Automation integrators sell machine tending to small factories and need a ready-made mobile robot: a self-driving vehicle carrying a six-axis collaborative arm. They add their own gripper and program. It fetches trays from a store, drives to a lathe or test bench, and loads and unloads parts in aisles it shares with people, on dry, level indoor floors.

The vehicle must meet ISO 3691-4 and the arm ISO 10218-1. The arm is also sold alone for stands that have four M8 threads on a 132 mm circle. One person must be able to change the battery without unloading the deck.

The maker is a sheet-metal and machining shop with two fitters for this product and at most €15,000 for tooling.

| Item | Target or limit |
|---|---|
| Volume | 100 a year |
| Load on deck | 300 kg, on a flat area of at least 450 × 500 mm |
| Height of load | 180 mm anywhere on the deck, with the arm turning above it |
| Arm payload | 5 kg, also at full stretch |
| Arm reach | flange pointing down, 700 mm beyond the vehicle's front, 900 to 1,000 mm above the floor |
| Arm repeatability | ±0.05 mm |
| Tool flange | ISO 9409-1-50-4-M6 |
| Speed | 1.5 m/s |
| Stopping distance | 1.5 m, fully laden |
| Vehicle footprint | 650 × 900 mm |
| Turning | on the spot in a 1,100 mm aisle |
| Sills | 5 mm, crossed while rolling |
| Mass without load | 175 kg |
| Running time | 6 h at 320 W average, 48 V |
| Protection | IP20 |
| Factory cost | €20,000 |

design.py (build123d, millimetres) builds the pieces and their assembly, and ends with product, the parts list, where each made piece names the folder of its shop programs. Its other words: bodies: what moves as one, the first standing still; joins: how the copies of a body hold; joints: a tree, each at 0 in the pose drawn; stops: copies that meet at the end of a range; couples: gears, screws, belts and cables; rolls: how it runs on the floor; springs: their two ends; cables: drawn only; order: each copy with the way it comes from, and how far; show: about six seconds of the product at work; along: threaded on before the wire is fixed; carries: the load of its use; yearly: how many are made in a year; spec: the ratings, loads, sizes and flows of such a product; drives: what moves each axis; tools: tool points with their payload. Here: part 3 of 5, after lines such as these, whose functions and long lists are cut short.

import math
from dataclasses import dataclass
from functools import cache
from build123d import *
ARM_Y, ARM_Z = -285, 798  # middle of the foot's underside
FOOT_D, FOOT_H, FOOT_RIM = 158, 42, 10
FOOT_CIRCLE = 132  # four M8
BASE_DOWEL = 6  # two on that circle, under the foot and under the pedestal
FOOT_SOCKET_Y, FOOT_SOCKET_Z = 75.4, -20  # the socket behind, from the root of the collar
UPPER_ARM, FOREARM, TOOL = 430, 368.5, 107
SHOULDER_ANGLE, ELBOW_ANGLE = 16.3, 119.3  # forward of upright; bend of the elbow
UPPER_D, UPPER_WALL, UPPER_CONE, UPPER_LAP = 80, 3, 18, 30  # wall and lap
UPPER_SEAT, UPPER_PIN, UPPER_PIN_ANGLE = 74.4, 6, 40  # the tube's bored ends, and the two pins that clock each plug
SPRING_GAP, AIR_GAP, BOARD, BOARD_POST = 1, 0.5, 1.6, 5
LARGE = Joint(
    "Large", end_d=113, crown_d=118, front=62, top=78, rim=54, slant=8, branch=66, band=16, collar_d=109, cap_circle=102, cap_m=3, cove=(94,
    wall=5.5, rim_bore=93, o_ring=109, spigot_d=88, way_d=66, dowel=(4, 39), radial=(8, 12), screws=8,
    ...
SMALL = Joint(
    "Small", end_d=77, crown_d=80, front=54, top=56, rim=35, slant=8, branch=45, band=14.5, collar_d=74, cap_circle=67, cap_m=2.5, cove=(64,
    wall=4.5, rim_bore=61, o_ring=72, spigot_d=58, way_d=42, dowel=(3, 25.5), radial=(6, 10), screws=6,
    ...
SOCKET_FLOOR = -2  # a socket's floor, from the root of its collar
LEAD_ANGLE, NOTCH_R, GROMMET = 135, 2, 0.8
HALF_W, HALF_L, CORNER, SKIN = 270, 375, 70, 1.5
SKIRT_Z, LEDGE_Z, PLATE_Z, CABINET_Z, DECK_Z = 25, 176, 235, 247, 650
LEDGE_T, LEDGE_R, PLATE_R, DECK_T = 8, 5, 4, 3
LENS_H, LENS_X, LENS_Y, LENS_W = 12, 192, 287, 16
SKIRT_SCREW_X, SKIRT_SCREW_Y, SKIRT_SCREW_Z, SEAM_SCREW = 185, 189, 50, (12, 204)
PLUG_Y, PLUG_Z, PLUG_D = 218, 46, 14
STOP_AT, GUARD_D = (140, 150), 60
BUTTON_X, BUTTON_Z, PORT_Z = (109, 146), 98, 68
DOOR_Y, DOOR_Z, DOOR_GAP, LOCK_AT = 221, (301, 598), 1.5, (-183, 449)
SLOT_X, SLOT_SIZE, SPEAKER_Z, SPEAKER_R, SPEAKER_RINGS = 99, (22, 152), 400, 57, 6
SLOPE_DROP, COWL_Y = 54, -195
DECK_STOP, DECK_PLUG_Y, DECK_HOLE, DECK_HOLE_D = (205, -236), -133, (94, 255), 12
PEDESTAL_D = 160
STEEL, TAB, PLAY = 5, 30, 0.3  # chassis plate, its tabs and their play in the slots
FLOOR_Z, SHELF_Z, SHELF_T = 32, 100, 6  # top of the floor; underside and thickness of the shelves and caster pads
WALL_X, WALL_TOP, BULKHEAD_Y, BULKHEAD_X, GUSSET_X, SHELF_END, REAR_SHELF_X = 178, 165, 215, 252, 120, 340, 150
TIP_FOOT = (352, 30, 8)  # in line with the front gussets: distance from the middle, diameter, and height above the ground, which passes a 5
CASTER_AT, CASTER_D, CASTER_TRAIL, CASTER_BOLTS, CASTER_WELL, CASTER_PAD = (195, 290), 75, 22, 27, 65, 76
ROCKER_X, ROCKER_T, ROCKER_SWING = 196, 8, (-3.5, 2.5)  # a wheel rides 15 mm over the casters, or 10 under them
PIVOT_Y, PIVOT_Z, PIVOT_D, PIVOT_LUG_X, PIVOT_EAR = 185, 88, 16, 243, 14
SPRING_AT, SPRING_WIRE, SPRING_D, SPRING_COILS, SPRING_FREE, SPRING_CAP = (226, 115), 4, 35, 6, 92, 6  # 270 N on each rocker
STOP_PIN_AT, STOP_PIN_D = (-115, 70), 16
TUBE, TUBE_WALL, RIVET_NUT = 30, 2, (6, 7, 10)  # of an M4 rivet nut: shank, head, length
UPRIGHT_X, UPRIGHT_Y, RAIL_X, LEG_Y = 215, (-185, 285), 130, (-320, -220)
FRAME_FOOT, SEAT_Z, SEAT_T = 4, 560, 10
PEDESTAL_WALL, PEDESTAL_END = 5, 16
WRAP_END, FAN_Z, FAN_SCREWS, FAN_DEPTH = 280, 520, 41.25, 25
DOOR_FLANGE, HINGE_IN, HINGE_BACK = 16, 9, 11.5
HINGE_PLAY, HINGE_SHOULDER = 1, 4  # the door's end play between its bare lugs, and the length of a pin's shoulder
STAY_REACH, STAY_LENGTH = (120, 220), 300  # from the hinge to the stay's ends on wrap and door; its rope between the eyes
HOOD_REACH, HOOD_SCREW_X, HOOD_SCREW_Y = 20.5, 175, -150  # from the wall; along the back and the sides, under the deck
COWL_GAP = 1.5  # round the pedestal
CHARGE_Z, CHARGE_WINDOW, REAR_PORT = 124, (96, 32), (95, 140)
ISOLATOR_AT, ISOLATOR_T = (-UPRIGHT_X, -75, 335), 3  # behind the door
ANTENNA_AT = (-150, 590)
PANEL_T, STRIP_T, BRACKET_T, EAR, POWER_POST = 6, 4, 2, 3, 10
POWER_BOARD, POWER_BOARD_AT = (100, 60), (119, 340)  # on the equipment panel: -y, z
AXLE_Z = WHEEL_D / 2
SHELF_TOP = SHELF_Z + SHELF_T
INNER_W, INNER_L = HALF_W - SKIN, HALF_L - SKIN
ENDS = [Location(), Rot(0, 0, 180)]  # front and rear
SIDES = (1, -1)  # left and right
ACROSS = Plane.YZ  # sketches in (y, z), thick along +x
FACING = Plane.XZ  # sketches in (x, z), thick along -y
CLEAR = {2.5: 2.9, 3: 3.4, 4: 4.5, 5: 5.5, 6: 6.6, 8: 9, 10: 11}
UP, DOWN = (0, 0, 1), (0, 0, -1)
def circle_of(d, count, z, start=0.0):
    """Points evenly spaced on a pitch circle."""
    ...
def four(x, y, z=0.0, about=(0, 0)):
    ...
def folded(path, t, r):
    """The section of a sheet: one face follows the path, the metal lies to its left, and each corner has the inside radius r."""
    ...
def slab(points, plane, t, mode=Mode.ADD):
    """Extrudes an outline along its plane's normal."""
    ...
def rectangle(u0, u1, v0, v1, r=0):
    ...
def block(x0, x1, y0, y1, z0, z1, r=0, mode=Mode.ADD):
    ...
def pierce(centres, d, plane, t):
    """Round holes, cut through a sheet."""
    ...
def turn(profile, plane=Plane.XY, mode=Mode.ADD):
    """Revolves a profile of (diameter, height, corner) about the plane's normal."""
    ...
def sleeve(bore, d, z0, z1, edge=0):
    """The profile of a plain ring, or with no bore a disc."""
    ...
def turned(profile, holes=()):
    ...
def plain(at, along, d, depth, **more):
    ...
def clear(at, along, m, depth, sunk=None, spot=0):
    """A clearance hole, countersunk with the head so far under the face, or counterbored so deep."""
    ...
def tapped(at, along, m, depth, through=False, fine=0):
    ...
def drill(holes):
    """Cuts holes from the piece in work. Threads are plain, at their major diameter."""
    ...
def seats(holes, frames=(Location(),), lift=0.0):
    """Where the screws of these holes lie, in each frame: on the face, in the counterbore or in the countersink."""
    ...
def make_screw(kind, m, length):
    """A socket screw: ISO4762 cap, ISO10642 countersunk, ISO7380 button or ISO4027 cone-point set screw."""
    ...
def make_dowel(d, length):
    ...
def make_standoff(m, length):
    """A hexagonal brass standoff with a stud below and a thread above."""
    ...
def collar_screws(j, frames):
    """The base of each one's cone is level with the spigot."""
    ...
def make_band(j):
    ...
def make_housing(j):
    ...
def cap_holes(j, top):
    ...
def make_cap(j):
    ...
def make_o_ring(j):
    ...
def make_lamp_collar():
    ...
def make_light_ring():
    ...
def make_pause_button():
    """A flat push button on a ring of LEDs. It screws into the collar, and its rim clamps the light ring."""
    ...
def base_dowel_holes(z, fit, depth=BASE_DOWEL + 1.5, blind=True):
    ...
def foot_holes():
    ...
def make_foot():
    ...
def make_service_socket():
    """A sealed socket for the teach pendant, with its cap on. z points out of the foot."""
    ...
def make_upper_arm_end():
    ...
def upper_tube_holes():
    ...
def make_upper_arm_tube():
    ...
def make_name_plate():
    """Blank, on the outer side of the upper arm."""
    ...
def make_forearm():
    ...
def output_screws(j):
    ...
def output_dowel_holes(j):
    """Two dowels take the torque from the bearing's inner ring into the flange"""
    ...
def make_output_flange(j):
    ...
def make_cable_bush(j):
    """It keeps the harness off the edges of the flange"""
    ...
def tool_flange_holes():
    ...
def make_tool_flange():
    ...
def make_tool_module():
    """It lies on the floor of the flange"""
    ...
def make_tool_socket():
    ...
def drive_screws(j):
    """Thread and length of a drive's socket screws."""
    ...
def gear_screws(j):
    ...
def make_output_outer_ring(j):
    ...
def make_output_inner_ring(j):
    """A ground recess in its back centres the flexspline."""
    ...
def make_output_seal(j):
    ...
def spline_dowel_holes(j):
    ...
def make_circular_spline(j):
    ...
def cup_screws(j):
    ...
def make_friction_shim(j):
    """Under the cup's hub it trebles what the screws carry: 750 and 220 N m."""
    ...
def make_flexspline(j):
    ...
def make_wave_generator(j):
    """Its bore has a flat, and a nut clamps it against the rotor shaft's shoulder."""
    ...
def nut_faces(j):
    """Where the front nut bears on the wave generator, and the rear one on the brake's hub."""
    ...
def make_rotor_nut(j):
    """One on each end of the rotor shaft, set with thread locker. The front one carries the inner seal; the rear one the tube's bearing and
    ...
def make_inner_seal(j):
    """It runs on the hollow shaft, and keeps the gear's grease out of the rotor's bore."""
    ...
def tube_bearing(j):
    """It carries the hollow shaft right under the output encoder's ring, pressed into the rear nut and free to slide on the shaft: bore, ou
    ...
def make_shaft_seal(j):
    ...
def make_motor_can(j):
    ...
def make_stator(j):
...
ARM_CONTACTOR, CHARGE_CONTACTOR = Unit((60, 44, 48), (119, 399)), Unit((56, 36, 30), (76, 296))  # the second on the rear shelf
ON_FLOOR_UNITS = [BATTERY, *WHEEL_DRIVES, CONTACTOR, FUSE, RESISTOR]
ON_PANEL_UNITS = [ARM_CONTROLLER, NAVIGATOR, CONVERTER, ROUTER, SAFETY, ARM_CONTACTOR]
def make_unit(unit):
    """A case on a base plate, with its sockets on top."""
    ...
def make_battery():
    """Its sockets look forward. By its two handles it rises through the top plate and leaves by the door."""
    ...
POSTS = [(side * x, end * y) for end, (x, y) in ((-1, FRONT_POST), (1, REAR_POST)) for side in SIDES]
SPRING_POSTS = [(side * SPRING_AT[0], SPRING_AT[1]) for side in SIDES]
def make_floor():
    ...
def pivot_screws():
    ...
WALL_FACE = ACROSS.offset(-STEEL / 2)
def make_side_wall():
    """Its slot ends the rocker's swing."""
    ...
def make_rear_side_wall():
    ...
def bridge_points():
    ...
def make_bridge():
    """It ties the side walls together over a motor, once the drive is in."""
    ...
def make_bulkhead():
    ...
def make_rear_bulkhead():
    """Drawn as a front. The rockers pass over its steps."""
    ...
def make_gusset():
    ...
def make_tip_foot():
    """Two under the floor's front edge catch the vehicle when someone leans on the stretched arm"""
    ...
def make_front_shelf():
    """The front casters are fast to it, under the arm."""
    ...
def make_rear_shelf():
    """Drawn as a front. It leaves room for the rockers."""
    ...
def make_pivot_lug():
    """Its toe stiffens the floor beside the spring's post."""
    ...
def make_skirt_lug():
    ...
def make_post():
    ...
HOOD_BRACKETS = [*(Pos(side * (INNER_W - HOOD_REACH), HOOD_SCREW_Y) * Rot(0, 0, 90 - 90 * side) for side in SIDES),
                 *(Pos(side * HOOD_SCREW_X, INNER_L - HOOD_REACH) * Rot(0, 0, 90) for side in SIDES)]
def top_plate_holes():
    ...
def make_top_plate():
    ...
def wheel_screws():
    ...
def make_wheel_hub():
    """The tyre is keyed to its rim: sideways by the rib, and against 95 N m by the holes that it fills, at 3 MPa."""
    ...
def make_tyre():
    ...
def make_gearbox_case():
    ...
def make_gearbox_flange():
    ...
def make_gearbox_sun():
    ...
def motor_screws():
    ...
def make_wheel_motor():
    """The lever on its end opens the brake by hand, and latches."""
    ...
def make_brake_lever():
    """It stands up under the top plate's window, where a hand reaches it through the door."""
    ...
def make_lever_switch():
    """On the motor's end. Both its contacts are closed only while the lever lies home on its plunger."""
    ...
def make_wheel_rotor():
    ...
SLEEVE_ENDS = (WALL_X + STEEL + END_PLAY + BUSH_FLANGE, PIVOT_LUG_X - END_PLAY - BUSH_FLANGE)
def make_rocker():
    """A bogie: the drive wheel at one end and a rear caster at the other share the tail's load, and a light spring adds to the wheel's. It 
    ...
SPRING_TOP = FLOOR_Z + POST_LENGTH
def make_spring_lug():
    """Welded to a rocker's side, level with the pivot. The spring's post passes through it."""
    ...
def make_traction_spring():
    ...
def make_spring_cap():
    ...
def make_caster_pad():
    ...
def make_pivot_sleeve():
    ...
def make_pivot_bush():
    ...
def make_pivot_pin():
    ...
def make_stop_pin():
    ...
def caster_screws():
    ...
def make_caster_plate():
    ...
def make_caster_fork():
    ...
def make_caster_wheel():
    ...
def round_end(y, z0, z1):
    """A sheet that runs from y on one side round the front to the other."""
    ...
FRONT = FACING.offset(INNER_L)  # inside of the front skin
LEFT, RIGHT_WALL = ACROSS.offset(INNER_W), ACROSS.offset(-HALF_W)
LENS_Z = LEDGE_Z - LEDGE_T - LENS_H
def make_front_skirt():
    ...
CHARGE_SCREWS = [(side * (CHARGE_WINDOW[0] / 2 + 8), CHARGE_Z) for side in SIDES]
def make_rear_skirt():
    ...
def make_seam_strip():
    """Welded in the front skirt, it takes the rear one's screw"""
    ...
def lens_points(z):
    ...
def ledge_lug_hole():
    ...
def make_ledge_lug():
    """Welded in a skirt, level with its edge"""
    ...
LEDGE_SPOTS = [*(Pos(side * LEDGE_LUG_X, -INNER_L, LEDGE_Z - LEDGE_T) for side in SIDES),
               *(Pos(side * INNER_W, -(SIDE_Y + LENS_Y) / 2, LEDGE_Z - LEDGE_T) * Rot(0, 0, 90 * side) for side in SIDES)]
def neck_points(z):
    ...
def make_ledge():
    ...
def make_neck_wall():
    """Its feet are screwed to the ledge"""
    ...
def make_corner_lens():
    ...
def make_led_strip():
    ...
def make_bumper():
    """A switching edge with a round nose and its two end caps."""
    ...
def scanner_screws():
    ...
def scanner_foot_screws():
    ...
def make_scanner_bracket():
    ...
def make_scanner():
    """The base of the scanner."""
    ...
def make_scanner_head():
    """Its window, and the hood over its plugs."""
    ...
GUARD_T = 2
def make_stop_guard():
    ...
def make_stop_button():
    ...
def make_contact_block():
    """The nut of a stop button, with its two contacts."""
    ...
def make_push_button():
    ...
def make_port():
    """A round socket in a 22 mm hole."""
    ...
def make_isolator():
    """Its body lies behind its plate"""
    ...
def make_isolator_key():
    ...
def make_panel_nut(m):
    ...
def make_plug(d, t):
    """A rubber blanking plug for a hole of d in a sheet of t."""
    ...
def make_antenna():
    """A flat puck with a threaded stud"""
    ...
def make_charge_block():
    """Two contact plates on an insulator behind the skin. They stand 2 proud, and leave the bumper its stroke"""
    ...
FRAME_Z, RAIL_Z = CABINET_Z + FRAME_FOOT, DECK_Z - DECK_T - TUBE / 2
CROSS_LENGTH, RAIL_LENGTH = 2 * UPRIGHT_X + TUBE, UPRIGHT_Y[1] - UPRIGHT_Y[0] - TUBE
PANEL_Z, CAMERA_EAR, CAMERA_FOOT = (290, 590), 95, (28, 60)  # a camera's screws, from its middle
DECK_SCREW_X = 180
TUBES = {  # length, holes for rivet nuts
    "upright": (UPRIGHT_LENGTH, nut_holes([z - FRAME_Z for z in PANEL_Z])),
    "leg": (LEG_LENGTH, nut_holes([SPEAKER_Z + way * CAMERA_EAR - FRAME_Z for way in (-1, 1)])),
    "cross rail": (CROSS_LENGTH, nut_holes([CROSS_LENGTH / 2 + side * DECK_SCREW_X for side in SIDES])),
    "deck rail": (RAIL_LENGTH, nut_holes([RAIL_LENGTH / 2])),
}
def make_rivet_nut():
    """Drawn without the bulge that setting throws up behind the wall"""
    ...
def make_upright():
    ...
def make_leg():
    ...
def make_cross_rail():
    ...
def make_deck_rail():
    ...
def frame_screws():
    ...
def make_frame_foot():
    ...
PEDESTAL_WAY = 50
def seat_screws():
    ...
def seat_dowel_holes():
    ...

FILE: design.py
SEAT_BACK = LEG_Y[1] + 19


def make_pedestal_seat():
    under = Plane.XY.offset(SEAT_Z - SEAT_T)
    with BuildPart() as seat:
        block(-SLOT_X - 21, SLOT_X + 21, ARM_Y - 82, SEAT_BACK, SEAT_Z - SEAT_T, SEAT_Z, 10)
        pierce([(0, ARM_Y)], PEDESTAL_WAY, under, SEAT_T)
        drill(seat_screws() + seat_dowel_holes())
    return seat.part


def make_tie_plate():
    """Over each pair of legs it ties the seat to the cross rail, so that the whole frame takes the arm's moment."""
    y, z, toe = UPRIGHT_Y[0] - TUBE / 2, RAIL_Z - TUBE / 2, LEG_Y[0] + 10
    with BuildPart() as plate:
        slab([(toe, SEAT_Z), (SEAT_BACK, SEAT_Z), (y + TUBE - 5, z - 10), (y + TUBE - 5, z), (y, z), (y, z + TUBE - 5), (y - 15, z + TUBE - 5), (toe, SEAT_Z + 10)], WALL_FACE, STEEL)
    return plate.part


def make_isolator_plate():
    x, y, z = ISOLATOR_AT
    with BuildPart() as plate:
        slab([(y - 35, FRAME_Z), (y + 35, FRAME_Z), (y + 25, z + 25, -10), (y - 25, z + 25, -10)], ACROSS.offset(x), ISOLATOR_T)
        pierce([(y, z)], 22.3, ACROSS.offset(x), ISOLATOR_T)
    return plate.part


PEDESTAL_LIP = 6
PEDESTAL_TUBE = ARM_Z - SEAT_Z - 2 * PEDESTAL_LIP


def pedestal_end_profile(stock=0.0):
    """stock is faced off once both ends are welded in."""
    plug = PEDESTAL_D - 2 * PEDESTAL_WALL - 0.3
    return [(PEDESTAL_WAY, -stock, 1 + stock), (PEDESTAL_D - 0.4, -stock, 0.3 + stock), (PEDESTAL_D - 0.4, PEDESTAL_LIP), (plug, PEDESTAL_LIP), (plug, PEDESTAL_END, 1), (PEDESTAL_WAY, PEDESTAL_END, 1)]


def pedestal_end_holes():
    return [tapped(p, UP, 8, PEDESTAL_END, True) for p in circle_of(FOOT_CIRCLE, 4, 0, 45)] + base_dowel_holes(0, -0.02)


def make_pedestal_end():
    return turned(pedestal_end_profile(), pedestal_end_holes())


def make_pedestal_tube():
    return turned(sleeve(PEDESTAL_D - 2 * PEDESTAL_WALL, PEDESTAL_D, 0, PEDESTAL_TUBE))


SENSOR_FACE = Plane((0, LEG_Y[0] - TUBE / 2 - PANEL_T, SPEAKER_Z), (1, 0, 0), (0, -1, 0))  # front of the speaker's panel
SENSOR_DEPTH = INNER_L + SENSOR_FACE.origin.Y - 1.5


SPEAKER_D, SPEAKER_FLANGE = 118, 3


def speaker_screws():
    """Speaker and cameras are screwed on from behind, and change through the door with the hood on."""
    return [clear(p, UP, 4, SPEAKER_FLANGE) for p in four(52, 52, -PANEL_T - SPEAKER_FLANGE)]


def camera_screws():
    return [clear(p, UP, 4, PANEL_T) for p in four(SLOT_X + CAMERA_FOOT[0], CAMERA_FOOT[1], -PANEL_T)]


def sensor_panel_screws():
    return [clear(p, DOWN, 4, PANEL_T) for p in four(SLOT_X, CAMERA_EAR)]


def sensor_panel_holes():
    return [tapped((h.at.X, h.at.Y, 0), DOWN, 4, PANEL_T, True).moved(SENSOR_FACE) for h in speaker_screws()]


def make_sensor_panel():
    back, half = SENSOR_FACE.offset(-PANEL_T), SLOT_X + CAMERA_FOOT[0] + 10
    with BuildPart() as panel:
        slab(rectangle(-half, half, -CAMERA_EAR - 12, CAMERA_EAR + 12, 5), back, PANEL_T)
        pierce([(h.at.X, h.at.Y) for h in camera_screws() + sensor_panel_screws()], CLEAR[4], back, PANEL_T)
        pierce([(0, 0)], SPEAKER_D + 2, back, PANEL_T)
        drill(sensor_panel_holes())
    return panel.part


def camera_holes():
    return [tapped((CAMERA_FOOT[0], way * CAMERA_FOOT[1], 0), UP, 4, 7, True) for way in (-1, 1)]


def make_depth_camera():
    with BuildPart() as camera:
        block(0, CAMERA_FOOT[0] + 8, -CAMERA_FOOT[1] - 10, CAMERA_FOOT[1] + 10, 0, 7, 4)
        block(-14, 14, -82, 82, 0, SENSOR_DEPTH, 4)
        for y in (-48, 0, 48):
            turn(sleeve(0, 10, SENSOR_DEPTH - 1, SENSOR_DEPTH), Plane((0, y, 0)), Mode.SUBTRACT)
        drill(camera_holes())
    return camera.part


def make_speaker():
    with BuildPart() as speaker:
        block(-62, 62, -62, 62, -PANEL_T - SPEAKER_FLANGE, -PANEL_T, 8)
        turn([(0, -PANEL_T), (SPEAKER_D, -PANEL_T), (SPEAKER_D, SENSOR_DEPTH), (SPEAKER_D - 8, SENSOR_DEPTH), (30, 12), (0, 17)])
        drill(speaker_screws())
    return speaker.part


def power_board_points():
    return four(POWER_BOARD[0] / 2 - 5, POWER_BOARD[1] / 2 - 5)


POWER_FACE = PANEL.shift_origin(PANEL.from_local_coords((*POWER_BOARD_AT, 0)))


def panel_screws():
    return [clear((PANEL_X + PANEL_T, y, z), (-1, 0, 0), 4, PANEL_T) for y in UPRIGHT_Y for z in PANEL_Z]


def equipment_panel_holes():
    return [h for unit in ON_PANEL_UNITS for h in unit.taps(PANEL, PANEL_T)] + [tapped(p, DOWN, 3, PANEL_T, True).moved(POWER_FACE) for p in power_board_points()]


def make_equipment_panel():
    face = ACROSS.offset(PANEL_X)
    with BuildPart() as panel:
        slab(rectangle(UPRIGHT_Y[0] - 12, UPRIGHT_Y[1] + 12, PANEL_Z[0] - 15, PANEL_Z[1] + 15, 5), face, PANEL_T)
        pierce([(h.at.Y, h.at.Z) for h in panel_screws()], CLEAR[4], face, PANEL_T)
        drill(equipment_panel_holes())
    return panel.part


def make_power_board():
    with BuildPart() as board:
        with BuildSketch():
            RectangleRounded(*POWER_BOARD, 3)
            with Locations(*power_board_points()):
                Circle(1.6, mode=Mode.SUBTRACT)
        extrude(amount=BOARD)
    return board.part


# ---------------------------------------------------------------- Skin of the cabinet
HOOD_Z, SLOPE_Y = CABINET_Z + 0.5, CORNER - HALF_L
SLOPE = math.degrees(math.atan2(SLOPE_DROP, CORNER - SKIN))


def corner_drop(side):
    """What is cut from the top of a front corner, square to the sheet."""
    centre, sections = Vector(side * (HALF_W - CORNER), SLOPE_Y, 0), []
    for angle in range(0, 91, 10):
        out, z = Vector(side * math.cos(math.radians(angle)), -math.sin(math.radians(angle)), 0), DECK_Z - 0.4 - (SLOPE_DROP - 0.4) * math.sin(math.radians(angle))
        sections.append(Face(Wire.make_polygon([centre + out * r + Vector(0, 0, h) for r, h in ((CORNER - 6, z), (CORNER + 4, z), (CORNER + 4, z + 70), (CORNER - 6, z + 70))])))
    return Solid.make_loft([s.outer_wire() for s in sections])


def hole_rings(radius, rings, z):
    first = radius / rings + 2.5
    return [(0, z)] + [(p.X, z + p.Y) for k in range(rings) for p in circle_of(2 * (first + k * (radius - first) / (rings - 1)), 6 * k + 8, 0)]


def make_cabinet_wrap():
    """Front and both sides in one sheet."""
    with BuildPart() as wrap:
        round_end(WRAP_END, HOOD_Z, DECK_Z)
        block(CORNER - HALF_W, HALF_W - CORNER, -400, -300, DECK_Z - SLOPE_DROP, 700, mode=Mode.SUBTRACT)
        add([corner_drop(side) for side in SIDES], mode=Mode.SUBTRACT)
        slab(rectangle(-DOOR_Y, DOOR_Y, *DOOR_Z, 1), RIGHT_WALL, SKIN, Mode.SUBTRACT)
        for side in SIDES:
            slab(rectangle(side * SLOT_X - SLOT_SIZE[0] / 2, side * SLOT_X + SLOT_SIZE[0] / 2, SPEAKER_Z - SLOT_SIZE[1] / 2, SPEAKER_Z + SLOT_SIZE[1] / 2, 1.5), FRONT, SKIN, Mode.SUBTRACT)
        pierce(hole_rings(SPEAKER_R, SPEAKER_RINGS, SPEAKER_Z), 3.5, FRONT, SKIN)
    return wrap.part


def make_cabinet_back():
    """Drawn as a front."""
    with BuildPart() as back:
        round_end(-WRAP_END, HOOD_Z, DECK_Z)
        pierce(hole_rings(40, 4, FAN_Z), 6, FRONT, SKIN)
        pierce([ANTENNA_AT], 12.3, FRONT, SKIN)
        pierce([(p.X, p.Y) for p in four(FAN_SCREWS, FAN_SCREWS, about=(0, FAN_Z))], CLEAR[4], FRONT, SKIN)
    return back.part


def fan_holes():
    return [tapped(p, DOWN, 4, FAN_DEPTH, True) for p in four(FAN_SCREWS, FAN_SCREWS)]


def make_fan():
    """Frame and impeller as one"""
    with BuildPart() as fan:
        block(-46, 46, -46, 46, -FAN_DEPTH, 0, 4)
        turn(sleeve(36, 86, -FAN_DEPTH, 0), mode=Mode.SUBTRACT)
        for angle in range(0, 180, 45):
            with Locations(Pos(0, 0, -20) * Rot(0, 0, angle)):
                Box(88, 3, 6)
        drill(fan_holes())
    return fan.part


def make_fan_guard():
    with BuildPart() as guard:
        with BuildSketch():
            for r in range(42, 5, -7):
                Circle(r)
                Circle(r - 1.5, mode=Mode.SUBTRACT)
            for angle in (45, 135):
                Rectangle(2 * math.sqrt(2) * FAN_SCREWS, 2, rotation=angle)
            with Locations(*four(FAN_SCREWS, FAN_SCREWS)):
                Circle(4.5)
                Circle(CLEAR[4] / 2, mode=Mode.SUBTRACT)
        extrude(amount=SKIN)
    return guard.part


def make_cowl():
    """The front of the deck, with its slope."""
    x, r, run = INNER_W - 0.2, CORNER - SKIN - 0.2, math.cos(math.radians(SLOPE))
    slope = Plane((0, SLOPE_Y, DECK_Z), (1, 0, 0), (0, -math.sin(math.radians(SLOPE)), run))
    hole = PEDESTAL_D / 2 + COWL_GAP
    with BuildPart() as cowl:
        slab(folded([(COWL_Y, DECK_Z), (SLOPE_Y, DECK_Z), (SLOPE_Y - r, DECK_Z - r * math.tan(math.radians(SLOPE)))], DECK_T, DECK_T), ACROSS.offset(-x), 2 * x)
        with BuildSketch(slope) as corners:
            for side in SIDES:
                with Locations((side * (x - r / 2 + 1), -r / run / 2 - 4)):
                    Rectangle(r + 2, r / run)
            with Locations(*[(side * (x - r), 0) for side in SIDES]):
                Ellipse(r - 0.1, r / run - 0.1, mode=Mode.SUBTRACT)
        extrude(corners.sketch, amount=-DECK_T - 1, mode=Mode.SUBTRACT)
        # The pedestal's hole, square to the sheet: round on the level part, an ellipse on the slope, straight across the bend
        chord = math.sqrt(hole**2 - (ARM_Y - SLOPE_Y - 4) ** 2)
        with BuildSketch(Plane.XY.offset(DECK_Z)) as level:
            with Locations((0, ARM_Y)):
                Circle(hole)
            split(bisect_by=Plane((0, SLOPE_Y + 4, 0), z_dir=(0, 1, 0)))
        extrude(level.sketch, amount=-DECK_T - 1, mode=Mode.SUBTRACT)
        with BuildSketch(slope) as fall:
            with Locations((0, (ARM_Y - SLOPE_Y) / run)):
                Ellipse(hole, hole / run + DECK_T * math.tan(math.radians(SLOPE)) - 1)
            with Locations((0, -4)):
                Rectangle(2 * chord, 200, align=(Align.CENTER, Align.MAX), mode=Mode.INTERSECT)
        extrude(fall.sketch, amount=-DECK_T - 1, mode=Mode.SUBTRACT)
        end, under = slope.from_local_coords((0, -4, 1)), slope.from_local_coords((0, -4, -DECK_T - 1))
        slab([(SLOPE_Y + 4, DECK_Z + 1), (SLOPE_Y - 3, DECK_Z + 1), (end.Y, end.Z), (under.Y, under.Z), (SLOPE_Y + 4, DECK_Z - DECK_T - 2)], ACROSS.offset(-chord), 2 * chord, Mode.SUBTRACT)
        pierce([(side * DECK_STOP[0], DECK_STOP[1]) for side in SIDES], 22.3, Plane.XY.offset(DECK_Z - DECK_T), DECK_T)
    return cowl.part


def deck_screws():
    spots = [(DECK_SCREW_X, UPRIGHT_Y[0]), (DECK_SCREW_X, UPRIGHT_Y[1]), (RAIL_X, sum(UPRIGHT_Y) / 2)]
    return [clear((side * x, y, DECK_Z), DOWN, 4, DECK_T, sunk=0) for x, y in spots for side in SIDES]


def make_deck():
    x, under = INNER_W - 0.5, Plane.XY.offset(DECK_Z - DECK_T)
    with BuildPart() as deck:
        slab([(-x, COWL_Y + 0.6), (x, COWL_Y + 0.6), (x, INNER_L - 0.5, 2 - CORNER), (-x, INNER_L - 0.5, 2 - CORNER)], under, DECK_T)
        pierce([(side * DECK_HOLE[0], DECK_HOLE[1]) for side in SIDES], DECK_HOLE_D, under, DECK_T)
        pierce([(0, DECK_PLUG_Y)], 22, under, DECK_T)
        drill(deck_screws())
    return deck.part


def make_hood_bracket():
    with BuildPart() as bracket:
        slab(folded([(-9, CABINET_Z), (HOOD_REACH, CABINET_Z), (HOOD_REACH, CABINET_Z + 28)], BRACKET_T, BRACKET_T), FACING.offset(-20), 40)
        pierce([(0, 0)], 6, Plane.XY.offset(CABINET_Z), BRACKET_T)
    return bracket.part


HINGE = Vector(HINGE_IN - HALF_W, DOOR_Y - HINGE_BACK, 0)
DOOR_BOTTOM, DOOR_TOP = DOOR_Z[0] + DOOR_GAP, DOOR_Z[1] - DOOR_GAP
DOOR_SWING = 2 * math.degrees(math.atan2(HINGE_BACK, HINGE_IN))


def door_holes():
    return [plain((HINGE.X, HINGE.Y, DOOR_BOTTOM), UP, 5.2, SKIN), plain((HINGE.X, HINGE.Y, DOOR_TOP), DOWN, 5.2, SKIN)]


def make_door():
    back = DOOR_FLANGE - HALF_W
    with BuildPart() as door:
        slab(folded([(back, DOOR_TOP), (-HALF_W, DOOR_TOP), (-HALF_W, DOOR_BOTTOM), (back, DOOR_BOTTOM)], SKIN, SKIN), FACING.offset(DOOR_GAP - DOOR_Y), 2 * (DOOR_Y - DOOR_GAP))
        pierce([LOCK_AT], 19.2, RIGHT_WALL, SKIN)
        drill(door_holes())
    return door.part


LUG_T = 5
STAY_LUGS = [Vector(0, -STAY_REACH[0], DOOR_TOP + HINGE_PLAY), Vector(0, -STAY_REACH[1], DOOR_TOP - 70)]  # on wrap and door, from the hinge


def hinge_lug_hole():
    return tapped((HINGE.X, HINGE.Y, 0), UP, 4, LUG_T, True)


def make_hinge_lug():
    """Two take the hinge pins, two the ends of the stay"""
    with BuildPart() as lug:
        slab([(-INNER_W, HINGE.Y - 14), (HINGE.X + 8, HINGE.Y - 14, -4), (HINGE.X + 8, HINGE.Y + 24, -4), (-INNER_W, HINGE.Y + 24)], Plane.XY, LUG_T)
        drill([hinge_lug_hole()])
    return lug.part


def make_hinge_pin():
    """A shoulder screw"""
    top = HINGE_SHOULDER + 3.5
    with BuildPart() as pin:
        turn([(0, -5), (4, -5, 0.4), (4, 0), (5, 0), (5, HINGE_SHOULDER), (9, HINGE_SHOULDER), (9, top, 0.4), (0, top)])
        with BuildSketch(Plane.XY.offset(top)):
            RegularPolygon(1.25, 6, major_radius=False)
        extrude(amount=-2.5, mode=Mode.SUBTRACT)
    return pin.part


STAY_EYE = 1


def make_stay_eye():
    """A ring terminal, swaged on the stay's wire rope"""
    with BuildPart() as eye:
        turn(sleeve(4.3, 8, 0, STAY_EYE))
        block(3, 9, -1.5, 1.5, 0, STAY_EYE)
        turn(sleeve(0, 3, 8.5, 14), Plane((0, 0, STAY_EYE / 2), z_dir=(1, 0, 0)))
    return eye.part


def make_door_stop():
    """The strike behind the door's edge"""
    back, bottom, top = 34 - INNER_W, LOCK_AT[1] - 60, LOCK_AT[1] + 60
    with BuildPart() as strip:
        slab(folded([(back, top), (-INNER_W, top), (-INNER_W, bottom), (back, bottom)], SKIN, SKIN), FACING.offset(DOOR_Y - 9), 25)
    return strip.part


def make_lock_body():
    return turned([(13.1, -14), (19, -14), (19, 0), (26, 0), (23, 6, -1), (15.1, 6), (15.1, 3), (13.1, 3)])


def lock_barrel_hole():
    return tapped((0, 0, -17), UP, 4, 8)


def make_lock_barrel():
    with BuildPart() as barrel:
        turn([(0, -14.1), (16, -14.1), (16, -15), (0, -15)])
        turn([(0, -14.1), (13, -14.1), (13, 3.1), (15, 3.1), (15, 6), (0, 6)])
        block(-3.5, 3.5, -3.5, 3.5, -17, -15)
        block(-1, 1, -4.5, 4.5, 0, 6, mode=Mode.SUBTRACT)
        drill([lock_barrel_hole()])
    return barrel.part


def make_lock_cam():
    """Cranked, so that its tip bears behind the door stop. Its bevels draw the door in from 1.9 mm ajar"""
    tip = -2 * SKIN - 0.4
    with BuildPart() as cam:
        slab(folded([(-9, -17), (18, -17), (24, tip - 2), (44, tip - 2)], 2, 1), FACING.offset(-8), 16)
        block(-3.55, 3.55, -3.55, 3.55, -18, -14, mode=Mode.SUBTRACT)
        for side in SIDES:
            slab([(side * 2, tip), (side * 8, tip - 1.5), (side * 8, tip)], ACROSS.offset(25), 19, Mode.SUBTRACT)
    return cam.part


def make_washer():
    """ISO 7089, M4."""
    return turned(sleeve(4.3, 9, 0, 0.8))


# ---------------------------------------------------------------- Where the arm's joints lie
def forward(angle):
    return Vector(0, -math.sin(math.radians(angle)), math.cos(math.radians(angle)))


RIGHT = Vector(1, 0, 0)
ALONG_UPPER, ALONG_FORE = forward(SHOULDER_ANGLE), forward(SHOULDER_ANGLE + ELBOW_ANGLE)
SHOULDER = Vector(0, ARM_Y, ARM_Z + FOOT_H + LARGE.band + LARGE.front)
ELBOW = SHOULDER + ALONG_UPPER * UPPER_ARM
WRIST = ELBOW + ALONG_FORE * FOREARM
HOUSING = [  # J1 to J6: x along the branch, z toward the cap
    Plane(SHOULDER, -RIGHT, UP).location,
    Plane(SHOULDER - RIGHT * LARGE.pitch, ALONG_UPPER, -RIGHT).location,
    Plane(ELBOW - RIGHT * LARGE.pitch, -ALONG_UPPER, -RIGHT).location,
    Plane(WRIST, -ALONG_FORE, RIGHT).location,
    Plane(WRIST - RIGHT * SMALL.pitch, RIGHT, UP).location,
    Plane(WRIST - (RIGHT + Vector(UP)) * SMALL.pitch, UP, -RIGHT).location,
]
SIZE = [LARGE] * 3 + [SMALL] * 3
BRANCH = [frame * j.socket.location for frame, j in zip(HOUSING, SIZE)]
SOCKET = [  # the collar that each joint's output enters
    Pos(0, ARM_Y, ARM_Z + FOOT_H) * Rot(0, 0, -90),  # the foot stands a quarter turned, with its pendant socket over the cowl
    BRANCH[0],
    Plane(ELBOW - RIGHT * LARGE.branch, ALONG_FORE, -RIGHT).location,
    BRANCH[4],
    BRANCH[5],
    HOUSING[5] * Pos(0, 0, -SMALL.front - SMALL.band),
]
OUTPUT = [frame * Pos(0, 0, j.band + j.front) for frame, j in zip(SOCKET, SIZE)]
H_LARGE, H_SMALL, O_LARGE, O_SMALL = HOUSING[:3], HOUSING[3:], OUTPUT[:3], OUTPUT[3:]
COLLARS_LARGE = [*SOCKET[:3], BRANCH[1], BRANCH[2]]
COLLARS_SMALL = [*SOCKET[3:], BRANCH[3]]
UPPER = BRANCH[1] * Pos(0, 0, LARGE.band + UPPER_CONE)
UPPER_PINS = [UPPER * Plane(h.at, z_dir=h.along).location for h in upper_tube_holes()]


def at(frames, piece, shift=Location()):
    return [frame * shift * piece for frame in frames]


def lift(z):
    return Pos(0, 0, z)


def facing(x, y, z, out, along=(1, 0, 0)):
    return Plane((x, y, z), along, out).location


# ---------------------------------------------------------------- Where the vehicle's pieces lie
AHEAD, BEHIND = (0, -1, 0), (0, 1, 0)
WALLS = [Pos(side * (WALL_X + STEEL / 2), 0, 0) for side in SIDES]
AXLES = [facing(0, 0, AXLE_Z, (side, 0, 0), BEHIND) for side in SIDES]
LEVERS = [facing(0, 0, AXLE_Z, (side, 0, 0), (0, side, 0)) for side in SIDES]
PIVOTS = [Pos(0, PIVOT_Y, PIVOT_Z - AXLE_Z) * axle for axle in AXLES]
SPRINGS = [Pos(*p, 0) * end for p, end in zip(SPRING_POSTS, ENDS)]
STOP_PINS = [facing(0, *STOP_PIN_AT, (side, 0, 0), BEHIND) for side in SIDES]
CASTERS = [Pos(side * CASTER_AT[0], end * CASTER_AT[1], 0) for end in (-1, 1) for side in SIDES]  # two in front, then one on each rocker

SKIRT_SPOTS = [facing(side * SKIRT_SCREW_X, -INNER_L, FLOOR_Z, BEHIND, (-1, 0, 0)) for side in SIDES] + [facing(side * INNER_W, -SKIRT_SCREW_Y, FLOOR_Z, (-side, 0, 0), (0, -side, 0)) for side in SIDES]
SKIRT_LUGS, LEDGE_LUGS = ([end * spot for end in ENDS for spot in spots] for spots in (SKIRT_SPOTS, LEDGE_SPOTS))
FLIPPED = Pos(0, 0, 2 * LENS_Z + LENS_H) * Rot(0, 180, 0)  # a left lens, turned over, is a right one
LENSES = [end * side for end in ENDS for side in (Location(), FLIPPED)]
STOPS = [facing(STOP_AT[0], -HALF_L - GUARD_T, STOP_AT[1], AHEAD)] + [Pos(side * DECK_STOP[0], DECK_STOP[1], DECK_Z) for side in SIDES]
STOP_PANELS = [GUARD_T + SKIN, DECK_T, DECK_T]
BUTTONS = [facing(x, -HALF_L, BUTTON_Z, AHEAD) for x in BUTTON_X]
PORTS = [facing(x, -HALF_L, PORT_Z, AHEAD) for x in BUTTON_X] + [ENDS[1] * facing(REAR_PORT[0], -HALF_L, REAR_PORT[1], AHEAD)]
MAIN_SWITCH = facing(*ISOLATOR_AT, -RIGHT, AHEAD)
AERIAL = ENDS[1] * facing(ANTENNA_AT[0], -HALF_L, ANTENNA_AT[1], AHEAD)
CHARGER = ENDS[1] * facing(0, -HALF_L, CHARGE_Z, AHEAD)
FAN = ENDS[1] * facing(0, -INNER_L, FAN_Z, AHEAD)
PLUGS = [end * facing(side * HALF_W, -PLUG_Y, PLUG_Z, (side, 0, 0), BEHIND) for end in ENDS for side in SIDES]
CAMERAS = [SENSOR_FACE.location * end * Pos(SLOT_X, 0, 0) for end in ENDS]
LOCK = facing(-HALF_W, *LOCK_AT, (-1, 0, 0), AHEAD)
HINGE_PINS = [facing(HINGE.X, HINGE.Y, DOOR_BOTTOM, UP), facing(HINGE.X, HINGE.Y, DOOR_TOP + HINGE_PLAY, DOWN)]
PEDESTAL_ENDS = [facing(0, ARM_Y, SEAT_Z, UP), facing(0, ARM_Y, ARM_Z, DOWN, BEHIND)]  # the upper one's dowels are turned with the foot
UPRIGHTS = [Pos(side * UPRIGHT_X, y, FRAME_Z) * Rot(0, 0, 180) for side in SIDES for y in UPRIGHT_Y]
LEGS = [Pos(side * SLOT_X, y, FRAME_Z) * Rot(0, 0, 90) for y in LEG_Y for side in SIDES]
CROSS_RAILS = [facing(-CROSS_LENGTH / 2, y, RAIL_Z, RIGHT, DOWN) for y in UPRIGHT_Y]
DECK_RAILS = [facing(side * RAIL_X, UPRIGHT_Y[0] + TUBE / 2, RAIL_Z, BEHIND, DOWN) for side in SIDES]
RIVET_NUTS = [(f"{name.capitalize()}-{k + 1}", frame * Plane(h.at, z_dir=-h.along).location)  # each with its tube
              for name, frames in zip(TUBES, (UPRIGHTS, LEGS, CROSS_RAILS, DECK_RAILS)) for k, frame in enumerate(frames[:2]) for h in TUBES[name][1]]
STAY_EYES = [HINGE + lug + Vector(0, 0, LUG_T) for lug in STAY_LUGS]
OUTWARD = Rot(180, 0, 0)
GROUND = Location()


def cap_screw(m, length):
    return make_screw("ISO4762", m, length)


def flat_screw(m, length):
    return make_screw("ISO10642", m, length)


def button_screw(m, length):
    return make_screw("ISO7380", m, length)


def on_points(frames, points):
    return [frame * Pos(p) for frame in frames for p in points]


def bearing_seats(j, frames):
    return on_points(frames, [(0, 0, z) for z in j.bearing_z])


def nut_seats(j, frames):
    front, rear = nut_faces(j)
    return [frame * seat for frame in frames for seat in (lift(front) * OUTWARD, lift(rear))]


def dowels(j, frames):
    return on_points(frames, [(j.dowel[1], 0, SOCKET_FLOOR - j.dowel[0])])


def half_in(frames, holes):
    """Dowels that stand half in these holes."""
    return [frame * Plane(h.at - h.along * round(h.d), z_dir=h.along).location for frame in frames for h in holes]


def unit_screws(units, base):
    return [seat for unit in units for seat in seats(unit.holes(), [unit.place(base)])]


if __name__ == "__main__":
    assembly = Compound(children=[
        GROUND * make_floor(),  # Floor-1
        *at(WALLS, make_side_wall()),  # Side wall
        *at(WALLS, make_rear_side_wall()),  # Rear side wall
        *at(ENDS, make_bridge(), Pos(WALL_X + STEEL, 0, 0)),  # Bridge
        *at([end * facing(WALL_X + 2 * STEEL, *p, RIGHT, BEHIND) for end in ENDS for p in bridge_points()], cap_screw(5, 10)),  # Bridge screw
        GROUND * make_bulkhead(),  # Bulkhead-1
        ENDS[1] * make_rear_bulkhead(),  # Rear bulkhead-1
        *at([end * Pos(side * GUSSET_X, 0, 0) for end in ENDS for side in SIDES], make_gusset()),  # Gusset
        GROUND * make_front_shelf(),  # Front shelf-1
        ENDS[1] * make_rear_shelf(),  # Rear shelf-1
        *at([Pos(PIVOT_LUG_X, 0, 0), Pos(-PIVOT_LUG_X - STEEL, 0, 0)], make_pivot_lug()),  # Pivot lug
        *at(SKIRT_LUGS, make_skirt_lug()),  # Skirt lug
        *at([Pos(side * GUSSET_X, -TIP_FOOT[0], 0) for side in SIDES], make_tip_foot()),  # Tip foot
        *at(CASTERS, make_caster_plate()),  # Caster plate
        *at(CASTERS, make_caster_fork()),  # Caster fork
        *at(CASTERS, make_caster_wheel()),  # Caster wheel
        *at(seats(caster_screws(), CASTERS), cap_screw(6, 10)),  # Caster screw
        *at([Pos(ROCKER_X, 0, 0), Pos(-ROCKER_X - ROCKER_T, 0, 0)], make_rocker()),  # Rocker
        *at(CASTERS[2:], make_caster_pad()),  # Caster pad
        *at(SPRINGS, make_spring_lug()),  # Spring lug
        *at(SPRINGS, make_traction_spring(), lift(PIVOT_Z)),  # Traction spring
        *at(SPRINGS, make_spring_cap(), lift(SPRING_TOP)),  # Spring cap
        *at(SPRINGS, cap_screw(8, 25), lift(SPRING_TOP + SPRING_CAP)),  # Spring screw
        *at(SPRINGS, button_screw(8, 16), lift(FLOOR_Z - STEEL) * OUTWARD),  # Spring post screw
        *at(STOP_PINS, make_stop_pin()),  # Stop pin
        *at(STOP_PINS, cap_screw(8, 20), lift(ROCKER_X + ROCKER_T)),  # Stop pin screw
        *at(PIVOTS, make_pivot_sleeve()),  # Pivot sleeve
        *at([pivot * end for pivot in PIVOTS for end in (lift(SLEEVE_ENDS[0]), lift(SLEEVE_ENDS[1]) * OUTWARD)], make_pivot_bush()),  # Pivot bush
        *at(PIVOTS, make_pivot_pin()),  # Pivot pin
        *at(seats(pivot_screws()), cap_screw(8, 20)),  # Pivot screw
        *at(AXLES, make_wheel_motor()),  # Wheel motor
        *at(LEVERS, make_brake_lever()),  # Brake lever
        *at(LEVERS, make_lever_switch()),  # Lever switch
        *at(AXLES, make_wheel_rotor()),  # Wheel rotor
        *at(AXLES, make_gearbox_case()),  # Gearbox case
        *at(AXLES, make_gearbox_sun()),  # Gearbox sun
        *at(AXLES, make_gearbox_flange()),  # Gearbox flange
        *at(seats(motor_screws(), AXLES), cap_screw(6, 25)),  # Motor screw
        *at(AXLES, make_wheel_hub()),  # Wheel hub
        *at(AXLES, make_tyre()),  # Tyre
        *at(seats(wheel_screws()[0], AXLES), cap_screw(4, 12)),  # Wheel rim screw
        *at(seats(wheel_screws()[1], AXLES), cap_screw(5, 12)),  # Wheel hub screw
        BATTERY.place(FLOOR) * make_battery(),  # Battery-1
        *at([unit.place(FLOOR) for unit in WHEEL_DRIVES], make_unit(WHEEL_DRIVES[0])),  # Wheel drive
        CONTACTOR.place(FLOOR) * make_unit(CONTACTOR),  # Contactor-1
        FUSE.place(FLOOR) * make_unit(FUSE),  # Main fuse-1
        RESISTOR.place(FLOOR) * make_unit(RESISTOR),  # Brake resistor-1
        CHARGE_CONTACTOR.place(SHELF) * make_unit(CHARGE_CONTACTOR),  # Charging contactor-1
        *at(unit_screws([BATTERY], FLOOR), cap_screw(5, 8)),  # Battery screw
        *at(unit_screws(ON_FLOOR_UNITS[1:], FLOOR) + unit_screws([CHARGE_CONTACTOR], SHELF), cap_screw(4, 8)),  # Floor unit screw
        *at([Pos(*p, SHELF_TOP) for p in POSTS] + [Pos(*p, FLOOR_Z) for p in SPRING_POSTS], make_post()),  # Post
        *at([Pos(*p, SHELF_Z) for p in POSTS], cap_screw(8, 20), OUTWARD),  # Post screw
        *at(ENDS, make_scanner_bracket()),  # Scanner bracket
        *at(ENDS, make_scanner()),  # Scanner
        *at(ENDS, make_scanner_head()),  # Scanner head
        *at(seats(scanner_screws(), ENDS), cap_screw(3, 8)),  # Scanner screw
        *at(seats(scanner_foot_screws(), ENDS), cap_screw(5, 8)),  # Scanner bracket screw
        GROUND * make_front_skirt(),  # Front skirt-1
        ENDS[1] * make_rear_skirt(),  # Rear skirt-1
        *at([Pos(INNER_W - STRIP_T, 0, 0), Pos(-INNER_W, 0, 0)], make_seam_strip()),  # Seam strip
        *at(LEDGE_LUGS, make_ledge_lug()),  # Ledge lug
        *at(SKIRT_LUGS, button_screw(4, 6), Pos(0, SKIRT_SCREW_Z - FLOOR_Z, -SKIN) * OUTWARD),  # Skirt screw
        *at([facing(side * HALF_W, *SEAM_SCREW, (side, 0, 0), BEHIND) for side in SIDES], button_screw(4, 6)),  # Seam screw
        *at(PLUGS, make_plug(PLUG_D, SKIN)),  # Skirt plug
        *at(ENDS, make_bumper()),  # Bumper
        STOPS[0] * lift(-GUARD_T) * make_stop_guard(),  # Stop guard-1
        *at(STOPS, make_stop_button()),  # Stop button
        *at([stop * lift(-t) for stop, t in zip(STOPS, STOP_PANELS)], make_contact_block()),  # Stop contacts
        *at(BUTTONS, make_push_button()),  # Push button
        *at([*BUTTONS, AERIAL], make_panel_nut(12), lift(-SKIN)),  # Button nut
        *at(PORTS[:2], make_port()),  # Service port
        PORTS[2] * make_port(),  # Charging socket-1
        MAIN_SWITCH * make_isolator(),  # Isolator-1
        MAIN_SWITCH * make_isolator_key(),  # Isolator key-1
        *at([port * lift(-SKIN) for port in PORTS] + [MAIN_SWITCH * OUTWARD], make_panel_nut(22)),  # Port nut
        CHARGER * make_charge_block(),  # Charging contacts-1
        *at(on_points([CHARGER], [(x, 0, 0) for x, _ in CHARGE_SCREWS]), button_screw(4, 10)),  # Charger screw
        *at(ENDS, make_ledge()),  # Ledge
        *at(LENSES, make_corner_lens()),  # Corner lens
        *at(LENSES, make_led_strip()),  # LED strip
        *at(on_points(ENDS, [(side * p.X, p.Y, p.Z) for side in SIDES for p in lens_points(LENS_Z)]), cap_screw(3, 16), OUTWARD),  # Lens screw
        *at(ENDS, make_neck_wall()),  # Neck wall
        *at(on_points(ENDS, neck_points(LEDGE_Z + SKIN)), cap_screw(4, 8)),  # Neck screw
        *at(seats([ledge_lug_hole()], LEDGE_LUGS), cap_screw(3, 8)),  # Ledge screw
        GROUND * make_top_plate(),  # Top plate-1
        *at(seats(top_plate_holes()["posts"]), flat_screw(8, 25)),  # Top plate screw
        GROUND * make_frame_foot(),  # Frame foot-1
        *at(UPRIGHTS, make_upright()),  # Upright
        *at(LEGS, make_leg()),  # Leg
        *at(CROSS_RAILS, make_cross_rail()),  # Cross rail
        *at(DECK_RAILS, make_deck_rail()),  # Deck rail
        *at([frame for _, frame in RIVET_NUTS], make_rivet_nut()),  # Rivet nut
        GROUND * make_pedestal_seat(),  # Pedestal seat-1
        *at([Pos(side * SLOT_X, 0, 0) for side in SIDES], make_tie_plate()),  # Tie plate
        GROUND * make_isolator_plate(),  # Isolator plate-1
        *at(seats(frame_screws()), cap_screw(8, 16)),  # Frame bolt
        Pos(0, ARM_Y, SEAT_Z + PEDESTAL_LIP) * make_pedestal_tube(),  # Pedestal tube-1
        *at(PEDESTAL_ENDS, make_pedestal_end()),  # Pedestal end
        *at(seats(seat_screws()), cap_screw(8, 25)),  # Pedestal bolt
        *at(half_in(PEDESTAL_ENDS, base_dowel_holes(0, 0)), make_dowel(BASE_DOWEL, 2 * BASE_DOWEL)),  # Base dowel
        GROUND * make_sensor_panel(),  # Sensor panel-1
        *at(seats(sensor_panel_screws(), [SENSOR_FACE.location]), cap_screw(4, 12)),  # Sensor panel screw
        *at(CAMERAS, make_depth_camera()),  # Depth camera
        *at(seats(camera_screws(), [SENSOR_FACE.location]), cap_screw(4, 12)),  # Camera screw
        SENSOR_FACE.location * make_speaker(),  # Speaker-1
        *at(seats(speaker_screws(), [SENSOR_FACE.location]), cap_screw(4, 8)),  # Speaker screw
        GROUND * make_equipment_panel(),  # Equipment panel-1
        *at(seats(panel_screws()), cap_screw(4, 12)),  # Panel screw
        ARM_CONTROLLER.place(PANEL) * make_unit(ARM_CONTROLLER),  # Arm controller-1
        NAVIGATOR.place(PANEL) * make_unit(NAVIGATOR),  # Navigation controller-1
        CONVERTER.place(PANEL) * make_unit(CONVERTER),  # Converter-1
        ROUTER.place(PANEL) * make_unit(ROUTER),  # Router-1
        SAFETY.place(PANEL) * make_unit(SAFETY),  # Safety controller-1
        ARM_CONTACTOR.place(PANEL) * make_unit(ARM_CONTACTOR),  # Arm contactor-1
        *at(unit_screws(ON_PANEL_UNITS, PANEL), cap_screw(4, 8)),  # Panel unit screw
        *at(on_points([POWER_FACE.location], power_board_points()), make_standoff(3, POWER_POST)),  # Power board standoff
        POWER_FACE.location * lift(POWER_POST) * make_power_board(),  # Power board-1
        *at(on_points([POWER_FACE.location * lift(POWER_POST + BOARD)], power_board_points()), cap_screw(3, 5)),  # Power board screw
        GROUND * make_cabinet_wrap(),  # Cabinet wrap-1
        ENDS[1] * make_cabinet_back(),  # Cabinet back-1
        GROUND * make_cowl(),  # Cowl-1
        *at(HOOD_BRACKETS, make_hood_bracket()),  # Hood bracket
        *at(HOOD_BRACKETS, cap_screw(5, 12), lift(CABINET_Z + BRACKET_T)),  # Hood screw
        AERIAL * make_antenna(),  # Antenna-1
        FAN * make_fan(),  # Fan-1
        FAN * lift(-FAN_DEPTH) * OUTWARD * make_fan_guard(),  # Fan guard-1
        *at(on_points([FAN, FAN * lift(-FAN_DEPTH) * OUTWARD], four(FAN_SCREWS, FAN_SCREWS, SKIN)), button_screw(4, 10)),  # Fan screw
        *at([lift(DOOR_BOTTOM - LUG_T), lift(DOOR_TOP + HINGE_PLAY), *map(Pos, STAY_LUGS)], make_hinge_lug()),  # Hinge lug
        *at(map(Pos, STAY_EYES), make_stay_eye()),  # Stay eye
        *at(map(Pos, STAY_EYES), button_screw(4, 6), lift(STAY_EYE)),  # Stay screw
        *at(HINGE_PINS, make_hinge_pin()),  # Hinge pin
        GROUND * make_door_stop(),  # Door stop-1
        GROUND * make_door(),  # Door-1
        LOCK * make_lock_body(),  # Lock body-1
        LOCK * make_lock_barrel(),  # Lock barrel-1
        LOCK * lift(-SKIN) * make_panel_nut(19),  # Lock nut-1
        LOCK * make_lock_cam(),  # Lock cam-1
        LOCK * lift(-17) * OUTWARD * make_washer(),  # Lock washer-1
        LOCK * lift(-17.8) * OUTWARD * cap_screw(4, 8),  # Lock screw-1
        GROUND * make_deck(),  # Deck-1
        Pos(0, DECK_PLUG_Y, DECK_Z) * make_plug(22, DECK_T),  # Deck plug-1
        *at([Pos(side * DECK_HOLE[0], DECK_HOLE[1], DECK_Z) for side in SIDES], make_plug(DECK_HOLE_D, DECK_T)),  # Small deck plug
        *at(seats(deck_screws()), flat_screw(4, 10)),  # Deck screw
        SOCKET[0] * make_foot(),  # Foot-1
        SOCKET[0] * facing(0, FOOT_SOCKET_Y, FOOT_SOCKET_Z, BEHIND) * make_service_socket(),  # Service socket-1
        *at(seats(foot_holes()["bolts"], SOCKET[:1]), cap_screw(8, 25)),  # Foot bolt
        *at(BRANCH[1:3], make_upper_arm_end()),  # Upper arm end
        UPPER * make_upper_arm_tube(),  # Upper arm tube-1
        *at(UPPER_PINS, make_dowel(UPPER_PIN, 2 * UPPER_PIN), lift(0.2)),  # Upper arm pin
        UPPER * make_name_plate(),  # Name plate-1
        SOCKET[2] * make_forearm(),  # Forearm-1
        HOUSING[5] * make_lamp_collar(),  # Lamp collar-1
        HOUSING[5] * make_light_ring(),  # Light ring-1
        HOUSING[5] * make_pause_button(),  # Pause button-1
        SOCKET[5] * make_tool_flange(),  # Tool flange-1
        SOCKET[5] * make_tool_module(),  # Tool module-1
        SOCKET[5] * facing(*tool_flange_holes()["socket"][0].at, BEHIND) * make_tool_socket(),  # Tool socket-1
        *at(H_LARGE, make_housing(LARGE)),  # Large housing
        *at(H_LARGE, make_motor_can(LARGE)),  # Large motor can
        *at(H_LARGE, make_stator(LARGE)),  # Large stator
        *at(H_LARGE, make_rotor(LARGE)),  # Large rotor
        *at(H_LARGE, make_rotor_shaft(LARGE)),  # Large rotor shaft
        *at(H_LARGE, make_shaft_seal(LARGE)),  # Large shaft seal
        *at(H_LARGE, make_inner_seal(LARGE)),  # Large inner seal
        *at(nut_seats(LARGE, H_LARGE), make_rotor_nut(LARGE)),  # Large rotor nut
        *at(H_LARGE, make_bearing_outer(tube_bearing(LARGE)), lift(LARGE.encoder_z)),  # Large tube bearing outer ring
        *at(O_LARGE, make_bearing_inner(tube_bearing(LARGE)), lift(LARGE.encoder_z)),  # Large tube bearing inner ring
        *at(H_LARGE, make_shield(LARGE)),  # Large shield
        *at(H_LARGE, make_lead_bush(LARGE), Rot(0, 0, LEAD_ANGLE)),  # Large lead bush
        *at(H_LARGE, make_wave_generator(LARGE)),  # Large wave generator
        *at(H_LARGE, make_circular_spline(LARGE)),  # Large circular spline
        *at(H_LARGE, make_output_outer_ring(LARGE)),  # Large output outer ring
        *at(H_LARGE, make_output_seal(LARGE)),  # Large output seal
        *at(H_LARGE, make_brake_body(LARGE)),  # Large brake body
        *at(H_LARGE, make_brake_disc(LARGE)),  # Large brake disc
        *at(H_LARGE, make_brake_hub(LARGE)),  # Large brake hub
        *at(H_LARGE, make_motor_encoder_ring(LARGE)),  # Large motor encoder ring
        *at(bearing_seats(LARGE, H_LARGE), make_bearing_inner(LARGE.bearing)),  # Large bearing inner ring
        *at(bearing_seats(LARGE, H_LARGE), make_bearing_outer(LARGE.bearing)),  # Large bearing outer ring
        *at(H_LARGE, make_wave_spring(LARGE), lift(LARGE.spring_z)),  # Large wave spring
        *at(H_LARGE, make_encoder_reader(LARGE), lift(LARGE.reader_z)),  # Large encoder reader
        *at(H_LARGE, make_driver_board(LARGE), lift(LARGE.board_z)),  # Large driver board
        *at(H_LARGE, make_cable_sleeve(LARGE)),  # Large cable sleeve
        *at(O_LARGE, make_output_inner_ring(LARGE)),  # Large output inner ring
        *at(O_LARGE, make_flexspline(LARGE)),  # Large flexspline
        *at(O_LARGE, make_friction_shim(LARGE)),  # Large friction shim
        *at(O_LARGE, make_hollow_shaft(LARGE)),  # Large hollow shaft
        *at(O_LARGE, make_output_encoder_ring(LARGE)),  # Large output encoder ring
        *at(SOCKET[:3], make_output_flange(LARGE)),  # Large output flange
        *at(SOCKET[:3], make_cable_bush(LARGE)),  # Large cable bush
        *at(H_LARGE, make_cap(LARGE)),  # Large cap
        *at(H_LARGE, make_o_ring(LARGE), LARGE.rim_plane.location * lift(0.6)),  # Large cap seal
        *at(COLLARS_LARGE, make_band(LARGE)),  # Large band
        *at(dowels(LARGE, COLLARS_LARGE), make_dowel(LARGE.dowel[0], 2 * LARGE.dowel[0])),  # Large dowel
        *at(half_in(H_LARGE, spline_dowel_holes(LARGE)), make_dowel(LARGE.gear_dowel, 2 * LARGE.gear_dowel)),  # Large gear dowel
        *at(half_in(O_LARGE, output_dowel_holes(LARGE)), make_dowel(LARGE.out_dowel[0], 2 * LARGE.out_dowel[0])),  # Large output dowel
        *at(collar_screws(LARGE, COLLARS_LARGE), make_screw("ISO4027", *LARGE.radial)),  # Large collar screw
        *at(seats(gear_screws(LARGE), H_LARGE), cap_screw(*drive_screws(LARGE)["gear"])),  # Large gear screw
        *at(seats(shield_holes(LARGE)["can"], H_LARGE), cap_screw(*drive_screws(LARGE)["can"])),  # Large can screw
        *at(seats(cup_screws(LARGE), O_LARGE), cap_screw(*drive_screws(LARGE)["cup"])),  # Large cup screw
        *at(seats(output_screws(LARGE), SOCKET[:3]), cap_screw(*drive_screws(LARGE)["output"])),  # Large output screw
        *at(seats(shield_holes(LARGE)["screws"], H_LARGE), cap_screw(*drive_screws(LARGE)["shield"])),  # Large shield screw
        *at(seats(brake_screws(LARGE), H_LARGE), cap_screw(*drive_screws(LARGE)["brake"])),  # Large brake screw
        *at(seats(cap_holes(LARGE, LARGE.top), H_LARGE), cap_screw(*drive_screws(LARGE)["cap"])),  # Large cap screw
        *at(on_points(H_LARGE, post_points(LARGE, LARGE.board_z + BOARD)), cap_screw(*drive_screws(LARGE)["board"])),  # Large board screw
        *at(on_points(H_LARGE, post_points(LARGE, LARGE.brake_z)), make_standoff(LARGE.post_m, LARGE.reader_z - LARGE.brake_z)),  # Large reader standoff
        *at(on_points(H_LARGE, post_points(LARGE, LARGE.reader_z + BOARD)), make_standoff(LARGE.post_m, BOARD_POST)),  # Large board standoff
        *at(H_SMALL, make_housing(SMALL)),  # Small housing
        *at(H_SMALL, make_motor_can(SMALL)),  # Small motor can
        *at(H_SMALL, make_stator(SMALL)),  # Small stator
        *at(H_SMALL, make_rotor(SMALL)),  # Small rotor
        *at(H_SMALL, make_rotor_shaft(SMALL)),  # Small rotor shaft
        *at(H_SMALL, make_shaft_seal(SMALL)),  # Small shaft seal
        *at(H_SMALL, make_inner_seal(SMALL)),  # Small inner seal
        *at(nut_seats(SMALL, H_SMALL), make_rotor_nut(SMALL)),  # Small rotor nut
        *at(H_SMALL, make_bearing_outer(tube_bearing(SMALL)), lift(SMALL.encoder_z)),  # Small tube bearing outer ring
        *at(O_SMALL, make_bearing_inner(tube_bearing(SMALL)), lift(SMALL.encoder_z)),  # Small tube bearing inner ring
        *at(H_SMALL, make_shield(SMALL)),  # Small shield
        *at(H_SMALL, make_lead_bush(SMALL), Rot(0, 0, LEAD_ANGLE)),  # Small lead bush
        *at(H_SMALL, make_wave_generator(SMALL)),  # Small wave generator
